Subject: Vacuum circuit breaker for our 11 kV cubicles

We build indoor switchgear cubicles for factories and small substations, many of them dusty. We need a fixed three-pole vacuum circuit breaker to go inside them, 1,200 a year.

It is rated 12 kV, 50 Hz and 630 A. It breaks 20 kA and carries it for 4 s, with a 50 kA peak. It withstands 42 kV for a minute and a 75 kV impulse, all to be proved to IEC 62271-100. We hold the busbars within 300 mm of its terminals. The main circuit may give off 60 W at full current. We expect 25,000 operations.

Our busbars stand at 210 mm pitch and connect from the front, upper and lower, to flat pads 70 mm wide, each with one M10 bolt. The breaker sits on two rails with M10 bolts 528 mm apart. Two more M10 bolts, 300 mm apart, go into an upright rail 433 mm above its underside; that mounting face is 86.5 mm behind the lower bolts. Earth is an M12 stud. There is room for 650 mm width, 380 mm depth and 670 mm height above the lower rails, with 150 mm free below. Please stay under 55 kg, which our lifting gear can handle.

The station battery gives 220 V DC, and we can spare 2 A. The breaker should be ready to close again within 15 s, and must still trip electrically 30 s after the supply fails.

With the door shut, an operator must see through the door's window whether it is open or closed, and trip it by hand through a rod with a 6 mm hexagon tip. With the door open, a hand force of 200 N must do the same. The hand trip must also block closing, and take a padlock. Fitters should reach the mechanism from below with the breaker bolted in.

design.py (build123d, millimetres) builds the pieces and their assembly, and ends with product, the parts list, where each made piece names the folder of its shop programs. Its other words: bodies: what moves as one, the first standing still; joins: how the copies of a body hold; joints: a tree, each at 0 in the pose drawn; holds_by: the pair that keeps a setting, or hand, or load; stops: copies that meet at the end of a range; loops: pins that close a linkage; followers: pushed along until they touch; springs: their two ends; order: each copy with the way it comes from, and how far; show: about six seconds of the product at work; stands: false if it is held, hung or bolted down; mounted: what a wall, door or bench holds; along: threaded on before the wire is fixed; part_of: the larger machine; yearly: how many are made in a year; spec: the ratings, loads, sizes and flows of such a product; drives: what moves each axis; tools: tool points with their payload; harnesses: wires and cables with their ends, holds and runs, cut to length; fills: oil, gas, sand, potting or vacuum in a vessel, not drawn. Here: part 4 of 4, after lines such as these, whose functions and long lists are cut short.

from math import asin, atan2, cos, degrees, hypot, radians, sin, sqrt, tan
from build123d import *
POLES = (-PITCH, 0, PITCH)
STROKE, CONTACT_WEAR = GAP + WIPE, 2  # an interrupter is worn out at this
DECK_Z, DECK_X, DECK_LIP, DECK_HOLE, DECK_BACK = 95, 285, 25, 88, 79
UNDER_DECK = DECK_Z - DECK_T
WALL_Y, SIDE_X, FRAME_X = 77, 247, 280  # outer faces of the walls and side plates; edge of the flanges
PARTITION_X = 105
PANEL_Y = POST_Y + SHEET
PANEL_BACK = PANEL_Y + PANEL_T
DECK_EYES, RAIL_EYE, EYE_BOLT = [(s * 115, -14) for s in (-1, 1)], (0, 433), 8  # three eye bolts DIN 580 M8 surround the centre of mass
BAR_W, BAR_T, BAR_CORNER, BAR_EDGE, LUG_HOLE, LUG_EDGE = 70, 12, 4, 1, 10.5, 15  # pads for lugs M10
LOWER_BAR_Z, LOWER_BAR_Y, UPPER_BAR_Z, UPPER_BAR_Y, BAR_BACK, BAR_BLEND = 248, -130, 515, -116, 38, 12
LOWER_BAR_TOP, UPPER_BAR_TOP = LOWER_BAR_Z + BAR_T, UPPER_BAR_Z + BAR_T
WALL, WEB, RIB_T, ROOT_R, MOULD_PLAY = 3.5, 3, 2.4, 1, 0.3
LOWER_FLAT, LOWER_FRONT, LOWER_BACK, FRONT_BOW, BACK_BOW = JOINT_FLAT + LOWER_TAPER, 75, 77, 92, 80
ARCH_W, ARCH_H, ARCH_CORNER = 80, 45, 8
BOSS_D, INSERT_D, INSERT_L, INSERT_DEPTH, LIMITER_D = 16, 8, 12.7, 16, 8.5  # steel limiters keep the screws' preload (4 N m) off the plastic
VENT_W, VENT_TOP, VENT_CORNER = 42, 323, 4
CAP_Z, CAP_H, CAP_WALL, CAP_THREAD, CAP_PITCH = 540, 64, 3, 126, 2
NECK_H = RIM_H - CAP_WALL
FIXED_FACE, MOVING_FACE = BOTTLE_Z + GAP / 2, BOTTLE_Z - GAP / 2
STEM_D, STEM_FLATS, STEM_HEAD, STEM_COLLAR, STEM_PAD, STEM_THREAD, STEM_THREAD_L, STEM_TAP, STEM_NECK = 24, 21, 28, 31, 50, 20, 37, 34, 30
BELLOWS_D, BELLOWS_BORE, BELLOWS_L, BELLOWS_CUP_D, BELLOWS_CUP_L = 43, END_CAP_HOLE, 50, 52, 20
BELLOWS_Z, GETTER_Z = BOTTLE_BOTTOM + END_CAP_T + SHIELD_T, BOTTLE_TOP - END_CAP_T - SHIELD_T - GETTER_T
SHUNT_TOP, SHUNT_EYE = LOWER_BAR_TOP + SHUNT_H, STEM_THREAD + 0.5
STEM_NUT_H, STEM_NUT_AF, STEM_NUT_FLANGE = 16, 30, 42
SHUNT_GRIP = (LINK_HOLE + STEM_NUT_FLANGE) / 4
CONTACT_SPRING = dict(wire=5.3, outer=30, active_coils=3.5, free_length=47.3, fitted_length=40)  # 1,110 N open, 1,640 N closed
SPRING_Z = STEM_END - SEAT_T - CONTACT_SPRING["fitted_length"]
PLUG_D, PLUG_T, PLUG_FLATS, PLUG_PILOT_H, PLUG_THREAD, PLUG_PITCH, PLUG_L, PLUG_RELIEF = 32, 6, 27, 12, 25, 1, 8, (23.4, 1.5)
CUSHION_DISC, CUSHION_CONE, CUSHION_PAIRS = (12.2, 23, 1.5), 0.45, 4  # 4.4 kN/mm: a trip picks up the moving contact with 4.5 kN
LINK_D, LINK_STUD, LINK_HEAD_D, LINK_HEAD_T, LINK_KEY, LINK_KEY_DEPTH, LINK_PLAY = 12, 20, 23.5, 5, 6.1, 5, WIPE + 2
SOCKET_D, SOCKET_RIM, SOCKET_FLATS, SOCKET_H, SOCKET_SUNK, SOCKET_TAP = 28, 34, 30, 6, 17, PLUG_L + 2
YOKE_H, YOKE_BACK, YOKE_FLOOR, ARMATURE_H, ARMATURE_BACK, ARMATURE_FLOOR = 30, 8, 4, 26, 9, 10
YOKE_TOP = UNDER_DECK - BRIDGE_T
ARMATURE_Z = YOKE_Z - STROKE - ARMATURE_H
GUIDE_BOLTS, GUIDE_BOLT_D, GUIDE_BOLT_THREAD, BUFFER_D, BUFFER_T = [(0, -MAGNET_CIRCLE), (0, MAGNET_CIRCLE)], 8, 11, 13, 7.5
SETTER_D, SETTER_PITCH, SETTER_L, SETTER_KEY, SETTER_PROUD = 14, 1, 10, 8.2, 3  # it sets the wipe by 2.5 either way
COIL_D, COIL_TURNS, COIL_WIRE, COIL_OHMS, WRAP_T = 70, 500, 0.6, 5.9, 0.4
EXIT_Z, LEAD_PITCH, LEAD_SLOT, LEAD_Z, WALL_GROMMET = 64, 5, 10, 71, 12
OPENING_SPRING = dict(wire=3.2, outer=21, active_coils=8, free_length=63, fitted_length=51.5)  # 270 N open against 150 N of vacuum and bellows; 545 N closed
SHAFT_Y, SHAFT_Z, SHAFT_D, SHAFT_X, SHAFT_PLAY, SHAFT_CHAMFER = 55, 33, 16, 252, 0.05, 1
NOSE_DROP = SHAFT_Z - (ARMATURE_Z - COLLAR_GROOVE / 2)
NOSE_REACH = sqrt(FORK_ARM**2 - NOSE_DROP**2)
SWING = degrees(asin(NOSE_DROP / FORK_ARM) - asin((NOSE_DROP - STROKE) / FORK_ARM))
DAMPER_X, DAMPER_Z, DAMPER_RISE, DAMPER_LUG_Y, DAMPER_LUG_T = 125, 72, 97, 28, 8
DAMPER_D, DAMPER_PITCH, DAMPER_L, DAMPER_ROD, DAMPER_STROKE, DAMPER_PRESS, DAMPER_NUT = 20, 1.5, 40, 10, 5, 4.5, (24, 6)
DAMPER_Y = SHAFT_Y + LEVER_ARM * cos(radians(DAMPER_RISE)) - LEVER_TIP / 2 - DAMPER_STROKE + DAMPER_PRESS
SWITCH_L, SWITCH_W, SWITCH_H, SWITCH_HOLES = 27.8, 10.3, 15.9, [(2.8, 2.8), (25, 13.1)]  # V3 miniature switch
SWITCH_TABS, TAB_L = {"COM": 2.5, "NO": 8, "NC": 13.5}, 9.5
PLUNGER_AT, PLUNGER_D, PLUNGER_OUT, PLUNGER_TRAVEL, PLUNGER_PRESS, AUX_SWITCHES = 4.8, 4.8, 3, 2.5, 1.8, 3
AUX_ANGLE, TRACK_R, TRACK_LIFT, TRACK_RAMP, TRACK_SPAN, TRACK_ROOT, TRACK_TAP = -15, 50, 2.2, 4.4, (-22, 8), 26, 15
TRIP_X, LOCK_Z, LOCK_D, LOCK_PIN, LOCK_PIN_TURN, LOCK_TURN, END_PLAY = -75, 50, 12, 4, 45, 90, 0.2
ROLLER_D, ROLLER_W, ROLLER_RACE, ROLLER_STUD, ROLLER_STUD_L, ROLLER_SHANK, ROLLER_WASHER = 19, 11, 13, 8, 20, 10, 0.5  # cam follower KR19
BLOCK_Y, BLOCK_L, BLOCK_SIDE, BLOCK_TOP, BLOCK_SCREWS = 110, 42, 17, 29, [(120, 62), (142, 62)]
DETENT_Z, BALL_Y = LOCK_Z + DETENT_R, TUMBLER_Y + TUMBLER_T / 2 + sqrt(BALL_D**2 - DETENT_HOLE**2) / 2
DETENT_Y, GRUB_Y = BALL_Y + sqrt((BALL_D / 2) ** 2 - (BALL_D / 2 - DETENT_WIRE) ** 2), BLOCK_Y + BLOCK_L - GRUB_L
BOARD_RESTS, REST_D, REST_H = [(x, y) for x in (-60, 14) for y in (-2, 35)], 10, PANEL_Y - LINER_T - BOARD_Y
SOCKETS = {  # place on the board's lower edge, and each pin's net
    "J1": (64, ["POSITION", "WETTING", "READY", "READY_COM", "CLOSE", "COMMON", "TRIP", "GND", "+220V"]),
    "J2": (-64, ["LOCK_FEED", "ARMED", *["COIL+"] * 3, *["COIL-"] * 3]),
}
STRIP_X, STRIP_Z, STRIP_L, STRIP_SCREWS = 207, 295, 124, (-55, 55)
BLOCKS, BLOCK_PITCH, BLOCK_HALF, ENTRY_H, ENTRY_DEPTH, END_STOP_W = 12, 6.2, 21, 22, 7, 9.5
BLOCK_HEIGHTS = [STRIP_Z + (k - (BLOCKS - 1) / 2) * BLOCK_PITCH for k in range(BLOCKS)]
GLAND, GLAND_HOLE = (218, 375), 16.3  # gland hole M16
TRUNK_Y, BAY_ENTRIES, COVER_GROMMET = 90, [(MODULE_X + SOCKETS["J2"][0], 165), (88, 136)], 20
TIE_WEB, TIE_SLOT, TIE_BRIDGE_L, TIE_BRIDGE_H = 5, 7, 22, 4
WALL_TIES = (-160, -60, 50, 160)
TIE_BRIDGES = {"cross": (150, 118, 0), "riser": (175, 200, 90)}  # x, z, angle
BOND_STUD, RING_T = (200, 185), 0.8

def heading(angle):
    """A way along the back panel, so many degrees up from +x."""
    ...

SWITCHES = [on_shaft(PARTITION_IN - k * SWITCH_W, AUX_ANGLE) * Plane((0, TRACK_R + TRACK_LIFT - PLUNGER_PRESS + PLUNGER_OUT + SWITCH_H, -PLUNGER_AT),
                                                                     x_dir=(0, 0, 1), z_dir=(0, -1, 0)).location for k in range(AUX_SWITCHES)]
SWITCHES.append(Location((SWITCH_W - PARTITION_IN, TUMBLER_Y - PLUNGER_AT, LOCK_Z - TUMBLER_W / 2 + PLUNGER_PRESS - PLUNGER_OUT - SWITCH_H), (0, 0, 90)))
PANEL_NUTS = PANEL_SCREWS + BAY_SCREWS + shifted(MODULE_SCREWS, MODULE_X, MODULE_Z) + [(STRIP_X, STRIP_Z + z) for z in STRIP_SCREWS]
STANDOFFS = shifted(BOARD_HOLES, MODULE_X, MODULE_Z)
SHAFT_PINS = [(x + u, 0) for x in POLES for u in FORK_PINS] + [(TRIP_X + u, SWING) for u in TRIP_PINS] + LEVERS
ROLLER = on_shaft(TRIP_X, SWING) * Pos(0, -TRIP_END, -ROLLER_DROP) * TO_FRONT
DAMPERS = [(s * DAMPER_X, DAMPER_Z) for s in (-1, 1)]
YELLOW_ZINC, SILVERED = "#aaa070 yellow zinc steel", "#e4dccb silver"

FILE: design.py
S235, DC01, STAINLESS, FREE_CUTTING = "mild steel S235", "steel DC01", "stainless steel 304L", "free-cutting steel 11SMnPb30"
PHASES = list(zip((1, 2, 3), "ABC", POLES))
ABOVE, BELOW, FRONT, BEHIND, LEFT, RIGHT = [0, 0, 1], [0, 0, -1], [0, -1, 0], [0, 1, 0], [-1, 0, 0], [1, 0, 0]


def thread(male, d, pitch, z0, z1, x=0, y=0):
    return {"male": male, "d": d, "pitch": pitch, "from": [x, y, z0], "to": [x, y, z1]}


def made(material, finish, *names, **more):
    return {name: {"folder": name.lower().replace(" ", "_"), "material": material, "finish": finish, **more} for name in names}


def bought(what, *names, **more):
    return {name: {"bought": what, **more} for name in names}


def screws(what, *names):
    return bought(what, *names, finish="zinc steel")


def copies(name, count, pole=1):
    """The copies that belong to one pole, which has count of them."""
    return [f"{name}-{(pole - 1) * count + k + 1}" for k in range(count)]


def put(what, way=None, travel=None, **more):
    return {"put": [what] if isinstance(what, str) else what, **({"from": way, "travel": travel} if way else {}), **more}


def group(name, *steps):
    return {"group": name, "steps": list(steps)}


def pole_joins(n):
    ceramics, seal, shields = copies("Ceramic", 2, n), f"Seal ring-{n}", copies("Centre shield", 2, n)
    caps, collars, end_shields = copies("End cap", 2, n), copies("Seal collar", 2, n), copies("End shield", 2, n)
    stack = [caps[0], collars[0], ceramics[0], seal, ceramics[1], collars[1], caps[1], f"Fixed stem-{n}", f"Fixed contact-{n}"]
    brazed = [*zip(stack, stack[1:]), *zip(end_shields, caps), *[(half, seal) for half in shields], (f"Guide ring-{n}", caps[0]), (f"Bellows-{n}", end_shields[0]),
              (f"Getter-{n}", end_shields[1]), (f"Bellows shield-{n}", f"Moving stem-{n}"), (f"Moving contact-{n}", f"Moving stem-{n}")]
    return [*[[a, b, "braze"] for a, b in brazed],
            *[[part, f"Lower housing-{n}", "press"] for part in copies("Housing insert", 4, n)],  # knurled, and melted in with a hot tool
            [f"Drive insulator-{n}", f"Drive rod-{n}", "overmould"], [f"Drive insulator-{n}", f"Insulator socket-{n}", "overmould"],
            [f"Rod bush-{n}", f"Yoke-{n}", "press"],
            [f"Coil-{n}", f"Bobbin-{n}", "glue"], [f"Coil wrap-{n}", f"Coil-{n}", "glue"],  # wound on and varnished
            [f"Latch magnet-{n}", f"Yoke-{n}", "glue"], [f"Core-{n}", f"Latch magnet-{n}", "glue"], [f"Bobbin-{n}", f"Core-{n}", "glue"]]


def actuator_steps(n):
    inboard = (2 - n) * 14
    return [group(f"actuator {n}", put(f"Yoke-{n}"), put(f"Rod bush-{n}", BELOW, 45), put(f"Latch magnet-{n}", BELOW, 30), put(f"Core-{n}", BELOW, 25),
                  group(f"winding {n}", put(f"Bobbin-{n}"), put(f"Coil-{n}", in_place="wound"), put(f"Coil wrap-{n}", in_place="wound")),
                  put(f"@winding {n}", BELOW, 35), put(f"Gap sleeve-{n}", BELOW, 45),
                  *[put(screw, way, 15) for screw, way in zip(copies("Coil screw", 2, n), (LEFT, RIGHT))], put(f"Opening spring-{n}", BELOW, 55),
                  put(f"Armature-{n}", BELOW, 30), put(f"Wipe adjuster-{n}", BELOW, 20),
                  put(copies("Buffer", 2, n), BELOW, 10), put(copies("Guide bolt", 2, n), BELOW, 55)),
            put(f"@actuator {n}", path=[[0, 0, -5.5], [inboard, 0, 0], [0, 0, -95]] if inboard else [[0, 0, -100]]),
            put(copies("Yoke screw", 4, n), ABOVE, 30)]


def lug_steps(name, n, rise):
    """The front pair is brought in from the front and the rear pair from behind, and dropped into the lugs."""
    parts = copies(name, 4, n)
    return [put(pair, path=[[0, 0, rise], [0, y, 0], [0, 0, 500]]) for pair, y in ((parts[:2], -85), (parts[2:], 40))]


def pole_steps(n):
    ceramics, shields = copies("Ceramic", 2, n), copies("Centre shield", 2, n)
    caps, collars, end_shields = copies("End cap", 2, n), copies("Seal collar", 2, n), copies("End shield", 2, n)
    interrupter = group(
        f"interrupter {n}", put(caps[0]), put(f"Guide ring-{n}", BELOW, 10), put(end_shields[0], ABOVE, 25), put(f"Bellows-{n}", ABOVE, 30),
        group(f"moving end {n}", put(f"Moving stem-{n}"), put(f"Bellows shield-{n}", BELOW, 115), put(f"Moving contact-{n}", ABOVE, 10)),
        put(f"@moving end {n}", ABOVE, 115),
        group(f"shield {n}", put(f"Seal ring-{n}"), put(shields[0], BELOW, 10), put(shields[1], ABOVE, 10)),  # brazed first, with a filler that melts higher
        *[put(part, ABOVE, 90) for part in (collars[0], ceramics[0], f"@shield {n}", ceramics[1], collars[1])],
        group(f"fixed end {n}", put(f"Fixed stem-{n}"), put(caps[1], BELOW, 85), put(end_shields[1], BELOW, 85), put(f"Getter-{n}", BELOW, 85),
              put(f"Fixed contact-{n}", BELOW, 10)),
        put(f"@fixed end {n}", ABOVE, 80))
    link = group(
        f"link {n}", put(f"Spring link-{n}"), *[put(disc, ABOVE, 95) for disc in copies("Cushion disc", 2 * CUSHION_PAIRS, n)],
        put(f"Socket plug-{n}", ABOVE, 80), put(f"Contact spring-{n}", ABOVE, 65), put(f"Spring seat-{n}", ABOVE, 35))
    push_rod = group(f"push rod {n}", put([f"Drive rod-{n}", f"Insulator socket-{n}"]), put(f"Drive insulator-{n}", in_place="poured"))
    head = group(
        f"head {n}", put(f"Upper housing-{n}"), put(f"Terminal disc-{n}", BELOW, 290),
        put(copies("Disc limiter", 4, n), ABOVE, 35), put(copies("Disc washer", 4, n), ABOVE, 35), put(copies("Disc screw", 4, n), ABOVE, 50))
    foot = group(f"foot {n}", put(f"Lower housing-{n}"), put(copies("Housing insert", 4, n), ABOVE, 15))
    return [group(f"pole {n}", interrupter, put(f"@interrupter {n}"),  # the stack is pumped out and sealed as it is brazed
                  put(f"Guide bush-{n}", BELOW, 80), put(copies("Guide screw", 3, n), BELOW, 15), put(f"Stem nut-{n}", BELOW, 35),
                  put(f"Shunt-{n}", BELOW, 20), *[put(f"{name}-{n}", path=[[0, 0, -14], [0, -60, 0]]) for name in ("Disc spring", "Stem lock nut")],
                  put(copies("Shunt bar", 2, n), FRONT, 70), put(f"Lower terminal-{n}", BELOW, 10),
                  put(copies("Shunt washer", 4, n), BELOW, 10), put(copies("Shunt screw", 4, n), BELOW, 30),
                  link, put(f"@link {n}", BELOW, 60), push_rod, put(f"@push rod {n}", BELOW, 35),
                  head, put(f"@head {n}", ABOVE, 275), put(f"Upper terminal-{n}", FRONT, 125),
                  put(f"Heat dome-{n}", ABOVE, 40), put(f"Stem washer-{n}", ABOVE, 65), put(f"Stem bolt-{n}", ABOVE, 115),
                  foot, put(f"@foot {n}", BELOW, 250), put(copies("Front limiter", 2, n), path=[[0, 0, 20], [0, -85, 0]]),
                  put(copies("Rear limiter", 2, n), path=[[0, 0, 30], [0, 40, 0]]),
                  *lug_steps("Housing washer", n, 10), *lug_steps("Housing screw", n, 45), put(copies("Shelf limiter", 2, n), BELOW, 160),
                  put(copies("Shelf washer", 2, n), BELOW, 160), put(copies("Shelf screw", 2, n), BELOW, 170), put(f"Cap-{n}", ABOVE, 60)),
            put(f"@pole {n}", ABOVE, 100), *lug_steps("Foot sleeve", n, 20), *lug_steps("Foot washer", n, 10), *lug_steps("Foot lock washer", n, 10),
            *lug_steps("Foot bolt", n, 42)]


def tilted(angle, y, z):
    return [0, y * cos(radians(angle)) - z * sin(radians(angle)), y * sin(radians(angle)) + z * cos(radians(angle))]


SIDES = ["Left side plate-1", "Right side plate-1"]
CLINCHED = [*copies("Clinch nut M6", 4), *copies("Clinch nut M4", len(PANEL_NUTS)), *copies("Standoff", len(STANDOFFS)), "Panel earth stud-1"]
SHAFT_HUBS = [*copies("Fork", 3), "Trip lever-1", *copies("Shaft lever", 3)]
PINNED_HUBS = [hub for hub in SHAFT_HUBS[:4] for _ in range(2)] + SHAFT_HUBS[4:]
LEVER_PINS, FRAME_LUGS = copies("Lever pin", len(SHAFT_PINS)), copies("Cam lug", 2) + copies("Damper lug", 2)
LOCK_HUBS, HUB_PINS = ["Trip cam-1", "Switch lever-1", "Trip handle-1"], ["Cam pin-1", *copies("Interlock pin", 2)]
PIN_WAY = list(heading(90 - LOCK_PIN_TURN))
SWITCH_UNIT = "microswitch V3 with roller plunger, changeover, 16 A 250 V AC, 0.3 A 250 V DC, tabs 4.8"
DAMPER_UNIT, ROLLER_UNIT = "hydraulic shock absorber M20x1.5, stroke 5, 10 J, with return spring", "cam follower KR19, needle bearing"
PLUNGERS = [Plane(place * Pos(PLUNGER_AT, SWITCH_W / 2, SWITCH_H)) for place in SWITCHES]

# ---------------------------------------------------------------- wiring but for the cable from the gland
STRIP_NETS = ["PE", "+220V", "GND", "TRIP", "COMMON", "CLOSE", "READY_COM", "READY", "52A_COM", "52A", "52B_COM", "52B"]  # from the bottom
STRIP_GROUPS = {1: [1, 2], 2: [3, 4, 5], 3: [6, 7, 8], 4: [9, 10, 11]}
STRIP_WAYS = {STRIP_NETS[k]: f"strip {g}.{k}" for g, ways in STRIP_GROUPS.items() for k in ways}
CONTACTS = {1: {"COM": "WETTING", "NO": "POSITION"}, 2: {"COM": "52A_COM", "NO": "52A"}, 3: {"COM": "52B_COM", "NC": "52B"}, 4: {"COM": "LOCK_FEED", "NO": "ARMED"}}
SIGNAL_AMPS, AMPS = 0.01, {"PE": 0, "+220V": 0.9, "GND": 0.9, "COIL+": 0.9, "COIL-": 0.9, **dict.fromkeys(STRIP_NETS[6:], 0.3)}  # rms
ENTRY_Y, LOOM_Y, TAB_GRIP = PANEL_Y - ENTRY_H, PANEL_Y - TIE_BRIDGE_H - 5, 6
LOOM_SIDE, LOOM_FRONT, BRANCH_LEAD, BRANCH_L = 30, 148, 20, 33


def board_plug(ref):
    return {"board": "Control board-1", "ref": ref, "out": BELOW, "fitted_in_place": True, "keyed": "coding pins"}


def switch_tabs(k):
    tab = {name: (SWITCHES[k - 1] * Pos(SWITCH_L + TAB_L - TAB_GRIP, SWITCH_W / 2, SWITCH_TABS[name])).position for name in CONTACTS[k]}
    out, row = tilted(AUX_ANGLE, 0, 1) if k <= AUX_SWITCHES else BEHIND, RIGHT
    return {"on": f"Switch-{k}", "by": "spade 4.8", "at": list(sum(tab.values(), Vector()) / 2), "out": out, "row": row,
            "pins": {name: list(at) for name, at in tab.items()}}


def strip_entries(side, ways):
    """Ferrules in neighbouring terminals of the strip."""
    mouths = {str(k): Vector(STRIP_X + side[0] * BLOCK_HALF, ENTRY_Y, BLOCK_HEIGHTS[k]) for k in ways}
    return {"on": f"Terminal block-{ways[len(ways) // 2]}" if ways[0] else "Earth block-1", "by": "ferrule", "out": side, "row": ABOVE,
            "at": list(sum(mouths.values(), Vector()) / len(ways)), "pins": {k: list(at) for k, at in mouths.items()}}


def strip_loom(side, lead):
    """A loom runs beside the strip and sheds a few wires at a time, so far above or below their terminals: its ends, breakouts and branches."""
    ends = {f"strip {g}": strip_entries(side, ways) for g, ways in STRIP_GROUPS.items()}
    forks = {f"fork {g}": {"at": [STRIP_X + side[0] * LOOM_SIDE, LOOM_FRONT, ends[f"strip {g}"]["at"][2] + lead], "along": ABOVE} for g in STRIP_GROUPS}
    supply, *others = [[f"fork {g}", BRANCH_L, f"strip {g}"] for g in STRIP_GROUPS]
    return ends, forks, [sleeved(*supply), *others]


def bridge_tie(name):
    x, z, angle = TIE_BRIDGES[name]
    return {"tie": "Back panel-1", "at": [x, LOOM_Y, z], "along": list(heading(angle))}


def sleeved(*via):
    return {"via": list(via), "cover": "sleeve"}


def dressed(*via):
    return {"via": list(via), "dressed": True}


def core(net, start, end, colour):
    return [net, start, end, f"0.75 mm2 {colour}", AMPS.get(net, SIGNAL_AMPS)]


def actuator_harness():
    left, middle, right = POLES
    return {
        "name": "Actuators", "after": "@control panel",
        "ends": {"board": board_plug("J2"), "interlock": switch_tabs(4),
                 **{p: {"on": f"Coil-{n}", "by": "solder", "at": [x, COIL_D / 2, EXIT_Z], "out": BEHIND, "row": ABOVE, "pitch": LEAD_PITCH,
                        "after": f"Coil-{n}"} for n, p, x in PHASES}},
        "holds": {**{f"wall {k}": {"tie": "Rear wall-1", "at": [x, WALL_Y + 2.5, LEAD_Z], "along": RIGHT} for k, x in enumerate(WALL_TIES, 1)},
                  "bay": {"at": [*BAY_ENTRIES[0], UNDER_DECK], "along": ABOVE}, "trunk": {"at": [BAY_ENTRIES[0][0], 112, LEAD_Z], "along": BEHIND}},
        "runs": [sleeved("board", 80, "bay"), ["bay", 60, "trunk"], ["bay", 140, [-40, 168, 36], [-75, 170, 30], "interlock"],
                 dressed("trunk", 54, "wall 2", 103, [-PARTITION_X, TRUNK_Y, LEAD_Z], "wall 1"),
                 dressed("wall 1", 98, [left + 12, TRUNK_Y, LEAD_Z], [left, WALL_Y, LEAD_Z], "A"),
                 dressed("trunk", 82, [middle, WALL_Y, LEAD_Z], "B"),
                 dressed("trunk", 78, "wall 3", 114, [PARTITION_X, TRUNK_Y, LEAD_Z], "wall 4", 98, [right - 12, TRUNK_Y, LEAD_Z], [right, WALL_Y, LEAD_Z], "C")],
        "wires": [core("LOCK_FEED", "board.1", "interlock.COM", "white"), core("ARMED", "board.2", "interlock.NO", "white"),
                  *[core("COIL+", f"board.{2 + n}", f"{p}.1", "red") for n, p, _ in PHASES],
                  *[core("COIL-", f"board.{5 + n}", f"{p}.2", "blue") for n, p, _ in PHASES]]}


def control_harness():
    sources = {net: f"board.{k}" for k, net in enumerate(SOCKETS["J1"][1], 1)}
    tabs = {net: f"switch {k}.{tab}" for k in range(1, AUX_SWITCHES + 1) for tab, net in CONTACTS[k].items()}
    ends, forks, branches = strip_loom(LEFT, -BRANCH_LEAD)
    return {
        "name": "Control", "after": "@control panel",
        "ends": {"board": board_plug("J1"), **ends, **{f"switch {k}": switch_tabs(k) for k in range(1, AUX_SWITCHES + 1)}},
        "holds": {**{name: bridge_tie(name) for name in TIE_BRIDGES}, **forks,
                  "bay": {"at": [*BAY_ENTRIES[1], UNDER_DECK], "along": ABOVE},
                  "tee": {"at": [124, LOOM_Y, TIE_BRIDGES["cross"][1]], "along": RIGHT}},
        "runs": [sleeved("board", 46, "tee", 27, "cross", 100, "riser", 58, "fork 1", 16, "fork 2", 19, "fork 3", 19, "fork 4"), *branches,
                 sleeved("tee", 65, "bay"), *[["bay", 42, f"switch {k}"] for k in range(1, AUX_SWITCHES + 1)]],
        "wires": [*[core(net, sources[net], tabs[net], "white") for net in CONTACTS[1].values()],
                  *[core(net, (sources | tabs)[net], way, {"+220V": "red", "GND": "blue"}.get(net, "grey")) for net, way in STRIP_WAYS.items()]]}


def bond_harness():
    return {"name": "Bond", "after": "Earth block-1",
            "ends": {"earth": strip_entries(LEFT, [0]),
                     "stud": {"on": "Panel earth stud-1", "by": "ring M4", "at": [BOND_STUD[0], PANEL_Y, BOND_STUD[1]], "out": ABOVE, "row": FRONT}},
            "runs": [["earth", 85, [174, 166, 245], [188, 170, 220], "stud"]], "wires": [["PE", "earth.0", "stud.1", "1.5 mm2 green-yellow"]]}


def cubicle_cable():
    """The maker wires it to the strip while the panel lies on the bench; the cubicle takes its free end."""
    (x, z), (ends, forks, branches) = GLAND, strip_loom(RIGHT, BRANCH_LEAD)
    return {
        "name": "Cubicle cable", "after": "Gland nut-1",
        "ends": {"cubicle": {"by": "open", "at": [x, PANEL_BACK + 60, z], "out": FRONT}, "jacket": {"by": "strip", "at": [x, PANEL_Y - 8, z], "along": FRONT},
                 "earth": strip_entries(RIGHT, [0]), **ends},
        "holds": {"gland": {"by": "Gland-1", "at": [x, PANEL_BACK + 15, z], "along": FRONT}, **forks},
        "runs": [["cubicle", 45, "gland", 24.5, "jacket"], sleeved("jacket", 56, "fork 4", 19, "fork 3", 19, "fork 2", 16, "fork 1"), *branches,
                 ["fork 1", 75, [238, 148, 240], "earth"]],
        "cables": [{"kind": "12x0.75 control cable", "d": 9.9, "from": "cubicle", "to": "jacket",
                    "cores": [[net, net, net, "green-yellow" if net == "PE" else "black", AMPS.get(net, SIGNAL_AMPS)] for net in STRIP_NETS]}],
        "wires": [core("PE", "jacket.PE", "earth.0", "green-yellow"), *[core(net, f"jacket.{net}", way, "black") for net, way in STRIP_WAYS.items()]]}


product = {
    "name": "Three-pole vacuum circuit breaker, 11 kV",
    "yearly": 1200,
    "part_of": "medium-voltage switchgear cubicle",
    "stands": False,
    "mounted": ["Bottom plate-1"],  # two bolts through its edges and the feet, and two more through the top rail
    "pieces": {
        **made(S235, YELLOW_ZINC, "Deck", "Front wall", "Rear wall", "Right side plate", "Left side plate", "Partition", "Actuator bridge", "Top rail",
               "Cam lug", "Damper lug", "Bottom plate", "Cover tab"),
        **made(S235, "black paint", "Padlock lug"),
        **made(DC01, YELLOW_ZINC, "Back panel", "Bay cover"),
        **made(S235, "zinc steel", "Bearing plate", "Switch lever"),
        **made("aluminium 5052-H32", "aluminium", "Service cover", "Rear cover"),
        **made("aluminium 5052-H32", "dark grey paint", "Flag arm"),
        **made(DC01, "black paint", "Control cover"),
        **made("PC V0", "#1c1a18 plastic", "Guard strip", "Board liner"),
        **made("foam", "grey rubber", "Capacitor pad"),  # soft silicone foam, V0
        **made("PC V0", "clear", "Lower housing"),
        **made("PC V0", "clear", "Upper housing", threads=[thread(True, CAP_THREAD, CAP_PITCH, CAP_Z + NECK_H - LOWER_BAR_Z, CAP_Z - LOWER_BAR_Z)]),
        **made("PC V0", "clear", "Cap", threads=[thread(False, CAP_THREAD, CAP_PITCH, 0, NECK_H)]),
        **made("aluminium A380", "black paint", "Heat dome"),
        **made(FREE_CUTTING, "zinc steel", "Foot sleeve", "Drive collar", "Spring seat"),
        **made(FREE_CUTTING, "zinc steel", "Insulator socket", threads=[thread(False, PLUG_THREAD, PLUG_PITCH, SOCKET_H, SOCKET_H - PLUG_L - 1)]),
        **made("steel C45", "zinc steel", "Socket plug", threads=[thread(True, PLUG_THREAD, PLUG_PITCH, -PLUG_L, -PLUG_RELIEF[1])]),
        **made("aluminium 6101-T6", SILVERED, "Upper terminal", "Terminal disc", "Lower terminal"),
        **made("copper ETP", "copper", "Shunt"),
        **made("brass C360", "copper", "Shunt bar"),
        **made("copper CuCr1Zr", SILVERED, "Stem nut", threads=[thread(False, STEM_THREAD, 1.5, 0, STEM_NUT_H)]),
        **made("ceramic Al2O3", "white ceramic", "Ceramic"),
        **made("nickel alloy Kovar", "dark grey steel", "Seal collar"),
        **made("copper OFHC", "#4a4a48 nickel", "Seal ring"),
        **made(STAINLESS, "stainless steel", "Centre shield", "End cap", "End shield", "Bellows shield", "Guide ring"),
        **made("stainless steel 316L", "stainless steel", "Bellows"),
        **made("copper-chromium contact", "copper", "Fixed contact", "Moving contact"),
        **made("copper OFHC", "copper", "Fixed stem"),
        **made("copper OFHC", "copper", "Moving stem", threads=[thread(True, STEM_THREAD, 1.5, 0, STEM_THREAD_L - 3), thread(False, 10, 1.5, 0, LINK_STUD + 2)]),
        **made("steel C45", "zinc steel", "Spring link", threads=[thread(True, 10, 1.5, LINK_STUD, -1)]),
        **made("spring steel", "blackened steel", "Contact spring", "Opening spring", "Detent spring"),
        **made("cast epoxy", "#a8682c plastic", "Drive insulator"),
        **made("stainless steel 303", "stainless steel", "Drive rod"),
        **made(S235, "blackened steel", "Yoke"),
        **made(S235, "blackened steel", "Core", threads=[thread(False, 6, 1, 0, GUIDE_BOLT_THREAD + 2, *p) for p in GUIDE_BOLTS]),
        **made(S235, "blackened steel", "Armature", threads=[thread(False, SETTER_D, SETTER_PITCH, 0, ARMATURE_FLOOR)]),
        **made("magnet NdFeB", "nickel", "Latch magnet"),
        **made("steel C45", "blackened steel", "Wipe adjuster", threads=[thread(True, SETTER_D, SETTER_PITCH, 0, -SETTER_L)]),
        **made("alloy steel 42CrMo4", "blackened steel", "Fork", "Trip cam"),
        **made("bronze CuSn12", "bronze", "Rod bush"),
        **made("PBT-GF30 V0", "black plastic", "Bobbin"),
        **made("copper winding", "copper", "Coil"),
        **made("insulation winding", "#d8b830 plastic", "Coil wrap"),
        **made("rubber FKM", "black rubber", "Buffer"),
        **made("PA6", "black plastic", "Gap sleeve"),
        **made("PA6", "#e3dcb4 plastic", "Guide bush"),
        **made("alloy steel 42CrMo4", "zinc steel", "Synchronising shaft"),  # bar as sold, hardened and tempered
        **made("steel C45", "blackened steel", "Interlock shaft"),  # bright drawn, 500 MPa
        **made("steel C45", "blackened steel", "Shaft lever", "Trip lever"),
        **made("aluminium 6061-T6", "aluminium", "Interlock block", "Switch cam"),
        **made("aluminium 6061-T6", "black paint", "Trip handle"),
        **made("FR4", "green", "Control board"),
        **bought("square weld nut DIN 928 M10", "Weld nut", material="steel", finish=YELLOW_ZINC, grams=13, threads=[thread(False, 10, 1.5, 0, 8)]),
        **bought("square weld nut DIN 928 M8", "Lifting nut", material="steel", finish=YELLOW_ZINC, grams=7, threads=[thread(False, EYE_BOLT, 1.25, 0, 6.5)]),
        **bought("weld bolt M12x30", "Earth stud", material="steel", finish=YELLOW_ZINC, grams=40, threads=[thread(True, 12, 1.75, 0, -30)]),
        **bought("ISO7089 M12", "Earth washer"),
        **bought("ISO4032 M12", "Earth nut"),
        **bought("STUD M6x15", "Flange stud"),
        **bought("ISO7040 M6", "Flange nut"),
        **screws("ISO7380 M6x12", "Plate screw"),
        **screws("ISO7380 M6x10", "Panel bolt"),
        **bought("ISO7380 M6x25", "Yoke screw", material="stainless steel 316L", finish="stainless steel"),  # steel would short the magnet
        **bought("ISO7380 M4x10", "Coil screw", material="stainless steel 316L", finish="stainless steel"),
        **screws("ISO10642 M3x6", "Hatch screw"),
        **screws("ISO4762 M4x25", "Flag screw"),
        **screws("ISO7380 M4x8", "Panel screw", "Guide screw"),
        **screws("ISO7380 M4x6", "Cover screw"),
        **bought("CLINCH M6", "Clinch nut M6", "Plate nut"),
        **bought("CLINCH M4", "Clinch nut M4"),
        **bought("ISO7089 M10", "Foot washer"),
        **bought("spring lock washer DIN 7980 M10", "Foot lock washer", material="steel", finish="zinc steel", grams=2),
        **screws("ISO4762 M10x35", "Foot bolt"),
        **bought("heat-set insert M6, 8.7 x 12.7, for hole 8", "Housing insert", material="brass", finish="brass", grams=3.2, threads=[thread(False, 6, 1, 0, -INSERT_L)]),
        **bought("compression limiter 8.5x6.6x26", "Rear limiter", material="steel", finish="zinc steel", grams=4.6),
        **bought("compression limiter 8.5x6.6x14", "Front limiter", material="steel", finish="zinc steel", grams=2.5),
        **bought("compression limiter 8.5x6.6x3", "Disc limiter", "Shelf limiter", material="steel", finish="zinc steel", grams=0.5),
        **bought("ISO7089 M6", "Housing washer", "Disc washer", "Shelf washer"),
        **screws("ISO4762 M6x40", "Housing screw"),
        **screws("ISO4762 M6x16", "Disc screw", "Shelf screw"),
        **screws("ISO4762 M6x25", "Shunt screw"),
        **screws("ISO4762 M12x50", "Stem bolt"),
        **bought("conical washer DIN 6796 M12", "Stem washer", "Earth spring washer", material="steel", finish="blackened steel", grams=12),
        **bought("conical washer DIN 6796 M6", "Shunt washer", material="steel", finish="blackened steel", grams=1.4),
        **bought("disc spring DIN 2093 A40", "Disc spring", material="steel", finish="blackened steel", grams=16),
        **bought("ISO4035 M20x1.5", "Stem lock nut"),
        **bought("disc spring DIN 2093 23x12.2x1.5", "Cushion disc", material="steel", finish="blackened steel", grams=3.5),
        **bought("coiled roll pin ISO 8748 5x24", "Lever pin", material="steel", finish="blackened steel", grams=2.7),
        **bought("coiled roll pin ISO 8748 4x20", "Cam pin", material="steel", finish="blackened steel", grams=1.5),
        **bought("coiled roll pin ISO 8748 4x24", "Interlock pin", material="steel", finish="blackened steel", grams=1.8),
        **bought("coiled roll pin ISO 8748 6x30", "Stop pin", material="steel", finish="blackened steel", grams=5),
        **bought("shoulder screw ISO 7379 8x45 M6", "Guide bolt", material="stainless steel 304", finish="stainless steel", grams=25,
                 threads=[thread(True, 6, 1, GUIDE_BOLT_THREAD, 0)]),
        **bought("getter ring 44x32x1, Zr-V-Fe sintered on nickel", "Getter", material="nickel alloy 200", finish="dark grey steel", grams=5),
        **screws("ISO4762 M8x30", "Rod screw"),
        **bought(DAMPER_UNIT, "Damper", material="steel", finish="blackened steel", grams=62, threads=[thread(True, DAMPER_D, DAMPER_PITCH, 0, -DAMPER_L)]),
        **bought(DAMPER_UNIT, "Damper rod", material="steel", finish="chrome", grams=9),
        **bought("thin lock nut M20x1.5, 24 across flats", "Damper nut", material="steel", finish="blackened steel", grams=10,
                 threads=[thread(False, DAMPER_D, DAMPER_PITCH, 0, DAMPER_NUT[1])]),
        **bought(ROLLER_UNIT, "Roller stud", material="steel", finish="steel", grams=19, threads=[thread(True, ROLLER_STUD, 1.25, -ROLLER_SHANK, -ROLLER_STUD_L)]),
        **bought(ROLLER_UNIT, "Trip roller", material="steel", finish="steel", grams=12),
        **bought("PTFE-lined wrapped bush 12x14x6", "Cam bush", material="bronze", finish="bronze", grams=2),
        **bought("flanged sintered bronze bush 16x20x16", "Shaft bush", material="sintered bronze", finish="bronze", grams=14),
        **bought("DIN6799 12", "Shaft clip"),
        **bought(SWITCH_UNIT, "Switch", material="PBT", finish="black plastic", grams=6),
        **bought(SWITCH_UNIT, "Switch plunger", material="PBT", finish="red plastic", grams=0.2),
        **screws("ISO4762 M3x35", "Auxiliary screw"),
        **screws("ISO4762 M3x16", "Switch screw"),
        **screws("ISO4762 M3x6", "Board screw"),
        **screws("ISO4762 M8x16", "Block screw"),
        **bought("BALL 8", "Detent ball"),
        **bought("ISO4026 M10x10", "Detent screw"),
        **bought("RIVET 4x6", "Lug rivet"),
        **bought("FOOT 10x6", "Board rest"),
        **bought("STANDOFF M3x8", "Standoff"),
        **bought("DIN rail 35x7.5, 124 long", "Terminal rail", material="steel", finish="zinc steel", grams=44),
        **bought("clip-on spring-cage terminal block 4 mm2 32 A 800 V", "Terminal block", material="PA6", finish="#3f7a48 plastic", grams=9),
        **bought("clip-on spring-cage earth terminal block 4 mm2", "Earth block", material="PA6", finish="#8fa83a plastic", grams=14),
        **bought("STUD M4x10", "Panel earth stud"),
        **bought("ISO7089 M4", "Panel earth washer"),
        **bought("ISO10511 M4", "Panel earth nut"),
        **bought("end clamp for DIN rail 35", "End stop", material="PA6", finish="#d8d2a0 plastic", grams=10),
        **bought("GLAND M16", "Gland", finish="black plastic"),
        **bought("gland lock nut M16x1.5", "Gland nut", material="PA6", finish="black plastic", grams=1.5, threads=[thread(False, 16, 1.5, 0, 5)]),
        **bought("snap-in grommet 8 in hole 12, sheet 3", "Wall grommet", material="rubber", finish="black rubber", grams=1),
        **bought("snap-in grommet 16 in hole 20, sheet 1", "Cover grommet", material="rubber", finish="black rubber", grams=1.5),
    },
    "bodies": {
        "frame": ["Deck-1"],
        **{f"armature {p}": [f"{name}-{n}" for name in ("Armature", "Drive rod", "Drive insulator", "Insulator socket", "Socket plug", "Drive collar", "Rod screw",
                                                        "Wipe adjuster", "Contact spring")] for n, p, _ in PHASES},
        **{f"contact {p}": [f"{name}-{n}" for name in ("Moving stem", "Moving contact", "Bellows shield", "Spring link", "Spring seat", "Stem nut",
                                                       "Disc spring", "Stem lock nut")] + copies("Cushion disc", 2 * CUSHION_PAIRS, n) for n, p, _ in PHASES},
        "shaft": ["Synchronising shaft-1", *SHAFT_HUBS, *LEVER_PINS, *copies("Shaft clip", 2), "Flag arm-1", "Switch cam-1", *copies("Flag screw", 2), "Roller stud-1"],
        "roller": ["Trip roller-1"],
        **{f"damper rod {k}": [f"Damper rod-{k}"] for k in (1, 2)},
        "interlock": ["Interlock shaft-1", *LOCK_HUBS, *HUB_PINS],
        "ball": ["Detent ball-1"],
        **{f"plunger {k}": [f"Switch plunger-{k}"] for k in range(1, 5)},
    },

    # Threads without a lock washer or lock nut take thread locker; in and near polycarbonate, which it would crack, a polyamide patch
    "joins": [
        # MIG stitch welds; nuts and stud are projection welded
        *[[part, "Deck-1", "weld"] for part in ("Front wall-1", "Rear wall-1", *SIDES, *copies("Partition", 2), *copies("Actuator bridge", 3), *copies("Weld nut", 12),
                                                *copies("Lifting nut", 2), *FRAME_LUGS)],
        *[[a, b, "weld"] for a in ("Front wall-1", "Rear wall-1") for b in SIDES + copies("Partition", 2)],
        *[["Top rail-1", side, "weld"] for side in SIDES],
        ["Earth stud-1", SIDES[0], "weld"],
        *[[lug, f"Partition-{k}", "weld"] for lug, k in zip(FRAME_LUGS, (1, 1, 1, 2))],
        *[[tab, "Bottom plate-1", "weld"] for tab in copies("Cover tab", 6)],
        *[[f"Cam bush-{k}", f"Cam lug-{k}", "press"] for k in (1, 2)],
        *[[part, "Bottom plate-1", "press"] for part in copies("Flange stud", 4)],
        *[[part, "Back panel-1", "press"] for part in CLINCHED],
        *[[part, side, "press"] for k, side in enumerate(SIDES, 1) for part in copies("Plate nut", 2, k)],
        *[[bush, seat, "press"] for bush, seat in zip(copies("Shaft bush", 4), copies("Partition", 2) + copies("Bearing plate", 2))],
        *[[pin, part, "press"] for pin, hub in zip(LEVER_PINS, PINNED_HUBS) for part in (hub, "Synchronising shaft-1")],
        *[[pin, part, "press"] for pin, hub in zip(HUB_PINS, LOCK_HUBS) for part in (hub, "Interlock shaft-1")],
        ["Stop pin-1", "Interlock block-1", "press"],
        ["Capacitor pad-1", "Control cover-1", "glue"], ["Board liner-1", "Back panel-1", "glue"],  # self-adhesive, like the rests
        *[[rest, "Board liner-1", "glue"] for rest in copies("Board rest", len(BOARD_RESTS))],
        *[[part, "Terminal rail-1", "clamp"] for part in copies("End stop", 2)],
        *[join for n, _, _ in PHASES for join in pole_joins(n)],
    ],
    "joints": [
        *[{"name": f"stroke {p}", "type": "slide", "on": "frame", "moves": f"armature {p}", "at": [x, 0, YOKE_TOP], "axis": ABOVE, "range": [0, STROKE]}
          for _, p, x in PHASES],
        *[{"name": f"wipe {p}", "type": "slide", "on": f"armature {p}", "moves": f"contact {p}", "at": [x, 0, SPRING_Z], "axis": ABOVE, "range": [-LINK_PLAY, 0]}
          for _, p, x in PHASES],
        {"name": "synchroniser", "type": "hinge", "on": "frame", "moves": "shaft", "at": [0, SHAFT_Y, SHAFT_Z], "axis": LEFT, "range": [0, SWING]},
        {"name": "hand trip", "type": "hinge", "on": "frame", "moves": "interlock", "at": [TRIP_X, BLOCK_Y, LOCK_Z], "axis": BEHIND, "range": [0, LOCK_TURN],
         "holds_by": ["Detent ball-1", "Switch lever-1"]},
        {"name": "detent", "type": "slide", "on": "frame", "moves": "ball", "at": [TRIP_X, BALL_Y, DETENT_Z], "axis": BEHIND, "range": [0, 1.3]},
        {"name": "roller", "type": "hinge", "on": "shaft", "moves": "roller", "at": list(ROLLER.position), "axis": tilted(SWING, 1, 0)},
        *[{"name": f"damper {k}", "type": "slide", "on": "frame", "moves": f"damper rod {k}", "at": [x, DAMPER_Y, z], "axis": BEHIND,
           "range": [DAMPER_PRESS - DAMPER_STROKE, DAMPER_PRESS]} for k, (x, z) in enumerate(DAMPERS, 1)],
        *[{"name": f"switch {k}", "type": "slide", "on": "frame", "moves": f"plunger {k}", "at": list(plunger.origin), "axis": list(plunger.z_dir),
           "range": [-PLUNGER_TRAVEL, 0] if k <= AUX_SWITCHES else [PLUNGER_PRESS - PLUNGER_TRAVEL, PLUNGER_PRESS]} for k, plunger in enumerate(PLUNGERS, 1)],
    ],
    "loops": [{"between": [f"armature {p}", "shaft"], "type": "slot", "at": [x, SHAFT_Y - NOSE_REACH, SHAFT_Z - NOSE_DROP], "axis": RIGHT, "along": BEHIND}
              for _, p, x in PHASES],
    "followers": [
        *[{"joint": f"wipe {p}", "between": [f"Moving contact-{n}", f"Fixed contact-{n}"], "toward": 1} for n, p, _ in PHASES],
        *[{"joint": f"switch {k}", "between": [f"Switch plunger-{k}", "Switch cam-1" if k <= AUX_SWITCHES else "Switch lever-1"], "toward": 1} for k in range(1, 5)],
        *[{"joint": f"damper {k}", "between": [f"Damper rod-{k}", f"Shaft lever-{k}"], "toward": 1} for k in (1, 2)],
        {"joint": "detent", "between": ["Detent ball-1", "Switch lever-1"], "toward": -1},
    ],
    "stops": [
        *[{"joint": f"stroke {p}", "at": 0, "between": [f"Armature-{n}", f"Buffer-{2 * n}"]} for n, p, _ in PHASES],
        *[{"joint": f"stroke {p}", "at": STROKE, "between": [f"Armature-{n}", f"Yoke-{n}"]} for n, p, _ in PHASES],
        *[{"joint": "hand trip", "at": angle, "between": ["Switch lever-1", "Stop pin-1"]} for angle in (0, LOCK_TURN)],
    ],
    "springs": [
        # The bellows is a seal of 7 N/mm, and its moving end is brazed to its shield as well
        *[{"copy": f"{name}-{n}", "from": [low, [x, 0, z]], "to": [high, [x, 0, z + length]]} for n, p, x in PHASES for name, low, high, z, length in (
            ("Opening spring", f"armature {p}", "frame", ARMATURE_Z + ARMATURE_FLOOR, OPENING_SPRING["fitted_length"]),
            ("Contact spring", f"armature {p}", f"contact {p}", SPRING_Z, CONTACT_SPRING["fitted_length"]),
            ("Bellows", "frame", f"contact {p}", BELLOWS_Z, BELLOWS_L))],
        # The shunt is a conductor and no spring: clamped at both ends, it flexes as it follows the stem
        *[{"copy": f"Shunt-{n}", "from": ["frame", [x, SHUNT_GRIP, LOWER_BAR_TOP]], "to": [f"contact {p}", [x, SHUNT_GRIP, SHUNT_TOP]]}
          for n, p, x in PHASES],
        {"copy": "Detent spring-1", "from": ["ball", [TRIP_X, DETENT_Y, DETENT_Z]], "to": ["frame", [TRIP_X, GRUB_Y, DETENT_Z]]},
    ],
    # The magnet (1.29 T) holds 3,100 N across gaps of 0.05, and 2,750 N hot across 0.1, against 2,200 N of springs and weight; 5,500 N under the closing pulse.
    # "rated" is this latch force, which acts only at the closed end and without current; the coil works in pulses
    "drives": [{"joint": f"stroke {p}", "by": [f"Yoke-{n}", f"Armature-{n}"], "rated": 3100, "peak": 5500, "speed": 1000, "brake": False} for n, p, _ in PHASES],
    "tools": [{"on": f"Moving contact-{n}", "at": [x, 0, MOVING_FACE], "payload_kg": 0} for n, _, x in PHASES],  # the contacts do the work, and carry nothing
    "fills": [{"in": f"Ceramic-{2 * n}", "of": "vacuum", "litres": 0.7} for n, _, _ in PHASES],
    # Main circuit: 12 kV, 630 A from the cubicle's bars, upper terminal to lower terminal of each pole.
    # Control supply: 220 V DC from the station battery behind the cubicle's 4 A breaker, 0.03 A, 0.9 A as charging starts: cubicle cable, strip, J1, fuse T1A.
    # Three coils, each up to 18 A for 29 ms to close and 3 A reversed to trip: from the board's capacitors and bridge, J2, two leads each through the rear wall's grommets.
    # Interlock switch: 12 V, 10 mA, enables the closing transistor, J2. First auxiliary switch: position input, J1. The other two: one make and one break contact on the strip.
    # Close and trip commands (220 V, 3 mA) and the ready contact: strip to J1. Earth: the M12 stud; the cable's earth core goes to the panel's stud.
    "harnesses": [actuator_harness(), control_harness(), bond_harness(), cubicle_cable()],
    "order": [
        put("Deck-1"),
        put(copies("Weld nut", 12) + copies("Lifting nut", 2) + copies("Actuator bridge", 3), BELOW, 30),
        put("Rear wall-1", BELOW, 30),
        put(copies("Partition", 2), BELOW, 95), put(FRAME_LUGS, BELOW, 95),
        group("left side", put(SIDES[0]), put("Earth stud-1", RIGHT, 35), put(copies("Plate nut", 2), RIGHT, 10)), put("@left side", BELOW, 95),
        group("right side", put(SIDES[1]), put(copies("Plate nut", 2, 2), LEFT, 10)), put("@right side", BELOW, 95),
        put("Front wall-1", BELOW, 95),
        put("Top rail-1", ABOVE, 30),
        put("Shaft bush-1", LEFT, 20), put("Shaft bush-2", RIGHT, 20),
        *[put(f"Cam bush-{k}", path=[[0, y, 0], [0, 0, -60]]) for k, y in ((1, -10), (2, 10))],
        put(copies("Wall grommet", 3), BEHIND, 15), put("Wall grommet-4", RIGHT, 15), put("Wall grommet-5", LEFT, 15),
        put("Guard strip-1", BELOW, 75), put("Padlock lug-1", path=[[0, 30, 0], [0, 0, -45]]), put(copies("Lug rivet", 2), RIGHT, 15),
        *[step for n, _, _ in PHASES for step in actuator_steps(n)],
        *[step for n, _, _ in PHASES for step in pole_steps(n)],
        *[put([f"Damper-{k}", f"Damper rod-{k}"], path=[[0, -20, 0], [0, 0, -90]]) for k in (1, 2)],
        put(copies("Damper nut", 2), path=[[0, -27, 0], [0, 0, -90]]),
        put(["Switch-4", "Switch plunger-4"], RIGHT, 20), put(copies("Switch screw", 2), RIGHT, 25),
        group("hand trip", put("Interlock block-1"), put("Stop pin-1", FRONT, 25), put("Interlock shaft-1", FRONT, 50),
              put("Switch lever-1", FRONT, 220), put("Interlock pin-1", PIN_WAY, 30),
              put("Detent ball-1", BEHIND, 50), put("Detent spring-1", BEHIND, 40), put("Detent screw-1", BEHIND, 15)),
        put("Trip cam-1", BELOW, 65), put("@hand trip", BEHIND, 290), put(copies("Block screw", 2), LEFT, 20),
        put("Cam pin-1", path=[[-22 * u for u in PIN_WAY], [0, 0, -50]]),
        put(copies("Fork", 3), BELOW, 50), put(copies("Shaft lever", 2), BELOW, 85),
        group("trip lever", put("Trip lever-1"), put(["Roller stud-1", "Trip roller-1"], tilted(SWING, -1, 0), 25)), put("@trip lever", BELOW, 50),
        group("flag", put("Shaft lever-3"), put("Switch cam-1", RIGHT, 10), put("Flag arm-1", LEFT, 10), put(copies("Flag screw", 2), LEFT, 30)),
        put("@flag", BELOW, 60),
        put("Synchronising shaft-1", RIGHT, 540),
        *[put(pin, tilted(angle, 0, 1 if angle == DAMPER_RISE else -1), 45) for pin, (_, angle) in zip(LEVER_PINS, SHAFT_PINS)],
        put(copies("Shaft clip", 2), BELOW, 45),
        *[step for k, way in ((1, LEFT), (2, RIGHT)) for step in (
            group(f"bearing {k}", put(f"Bearing plate-{k}"), put(f"Shaft bush-{k + 2}", way, 20)),
            put(f"@bearing {k}", way, 40), put(copies("Plate screw", 2, k), way, 40))],
        put(copies("Drive collar", 3), BELOW, 25), put(copies("Rod screw", 3), BELOW, 45),
        *[put([f"Switch-{k}", f"Switch plunger-{k}"], BEHIND, 80) for k in range(1, AUX_SWITCHES + 1)],
        put(copies("Auxiliary screw", 2), LEFT, 40),
        group("control panel", put("Back panel-1"),
              put(CLINCHED, BEHIND, 15),
              put("Board liner-1", FRONT, 15), put(copies("Board rest", len(BOARD_RESTS)), FRONT, 10),
              put(["Bay cover-1", "Control board-1", "Terminal rail-1"], FRONT, 20), put(copies("Board screw", len(STANDOFFS)), FRONT, 10),
              group("padded cover", put("Control cover-1"), put("Capacitor pad-1", BEHIND, 50)),
              put("@padded cover", FRONT, 50), put(copies("Cover screw", 9), FRONT, 12),
              put(copies("Cover grommet", 2), BELOW, 10),
              *[put(part, ABOVE, 120) for part in ("End stop-1", "Earth block-1", *copies("Terminal block", BLOCKS - 1), "End stop-2")],
              put("Panel earth washer-1", FRONT, 15), put("Panel earth nut-1", FRONT, 15), put("Gland-1", BEHIND, 12), put("Gland nut-1", FRONT, 10)),
        put("@control panel", BEHIND, 110), put(copies("Panel bolt", 4) + copies("Panel screw", 6), FRONT, 15),
        put("Trip handle-1", FRONT, 30), put("Interlock pin-2", PIN_WAY, 30),
        group("floor", put("Bottom plate-1"), put(copies("Cover tab", 6), ABOVE, 20), put(copies("Flange stud", 4), BELOW, 15)), put("@floor", BELOW, 20),
        *[put(copies("Flange nut", 2, k), path=[[0, 0, 12], [x, 0, 0]]) for k, x in ((1, -30), (2, 30))],
        put("Service cover-1", BELOW, 10), put("Rear cover-1", BELOW, 10), put(copies("Hatch screw", 6), BELOW, 10),
        *[put(part, LEFT, 35) for part in (*copies("Earth washer", 2), "Earth spring washer-1", "Earth nut-1")],
    ],
    "show": [
        {"move": {"stroke A": STROKE}, "seconds": 1},
        {"move": {"stroke A": 0}, "seconds": 0.7},
        {"move": {"stroke A": STROKE}, "seconds": 1},
        {"move": {"hand trip": 12}, "seconds": 0.6},
        {"move": {"hand trip": 30, "stroke A": 0}, "seconds": 0.5},
        {"move": {"hand trip": LOCK_TURN}, "seconds": 1},
        {"move": {"hand trip": 0}, "seconds": 1.2},
    ],
    "spec": {
        "size": [570, 340, 604],
        "grams": 45000,
        "volts": 12000, "amps": 630, "hz": 50, "ka": 20, "bil_kv": 75, "watts_lost": 48, "cooling": "AN", "ip": "IP00",
        "flows": [{"of": "air", "bar": 0, "in": [x, WALL - LOWER_FRONT, DECK_Z + ARCH_H / 2], "out": [x, -LOWER_FRONT, (SHUNT_TOP + VENT_TOP) / 2], "bore": 15}
                  for x in POLES],  # cooling air, from the arch to the window
        # The closed contact's force, and the pull of a 50 kA peak on 0.3 m of busbar
        "loads": [{"on": "Fixed contact-2", "newtons": 1640, "way": ABOVE, "at": [0, 0, FIXED_FACE]},
                  {"on": "Upper terminal-2", "newtons": 700, "way": RIGHT, "at": [0, UPPER_BAR_Y + LUG_EDGE, UPPER_BAR_TOP]}],
        "mates": [*[[f"{name} terminal-{n}", "lug M10", [x, y + LUG_EDGE, z], ABOVE] for n, _, x in PHASES
                    for name, y, z in (("Upper", UPPER_BAR_Y, UPPER_BAR_TOP), ("Lower", LOWER_BAR_Y, LOWER_BAR_TOP))],
                  ["Earth stud-1", "stud M12"], ["Terminal rail-1", "DIN rail"], ["Back panel-1", "gland hole M16", [GLAND[0], PANEL_BACK, GLAND[1]], BEHIND]],
    },
}
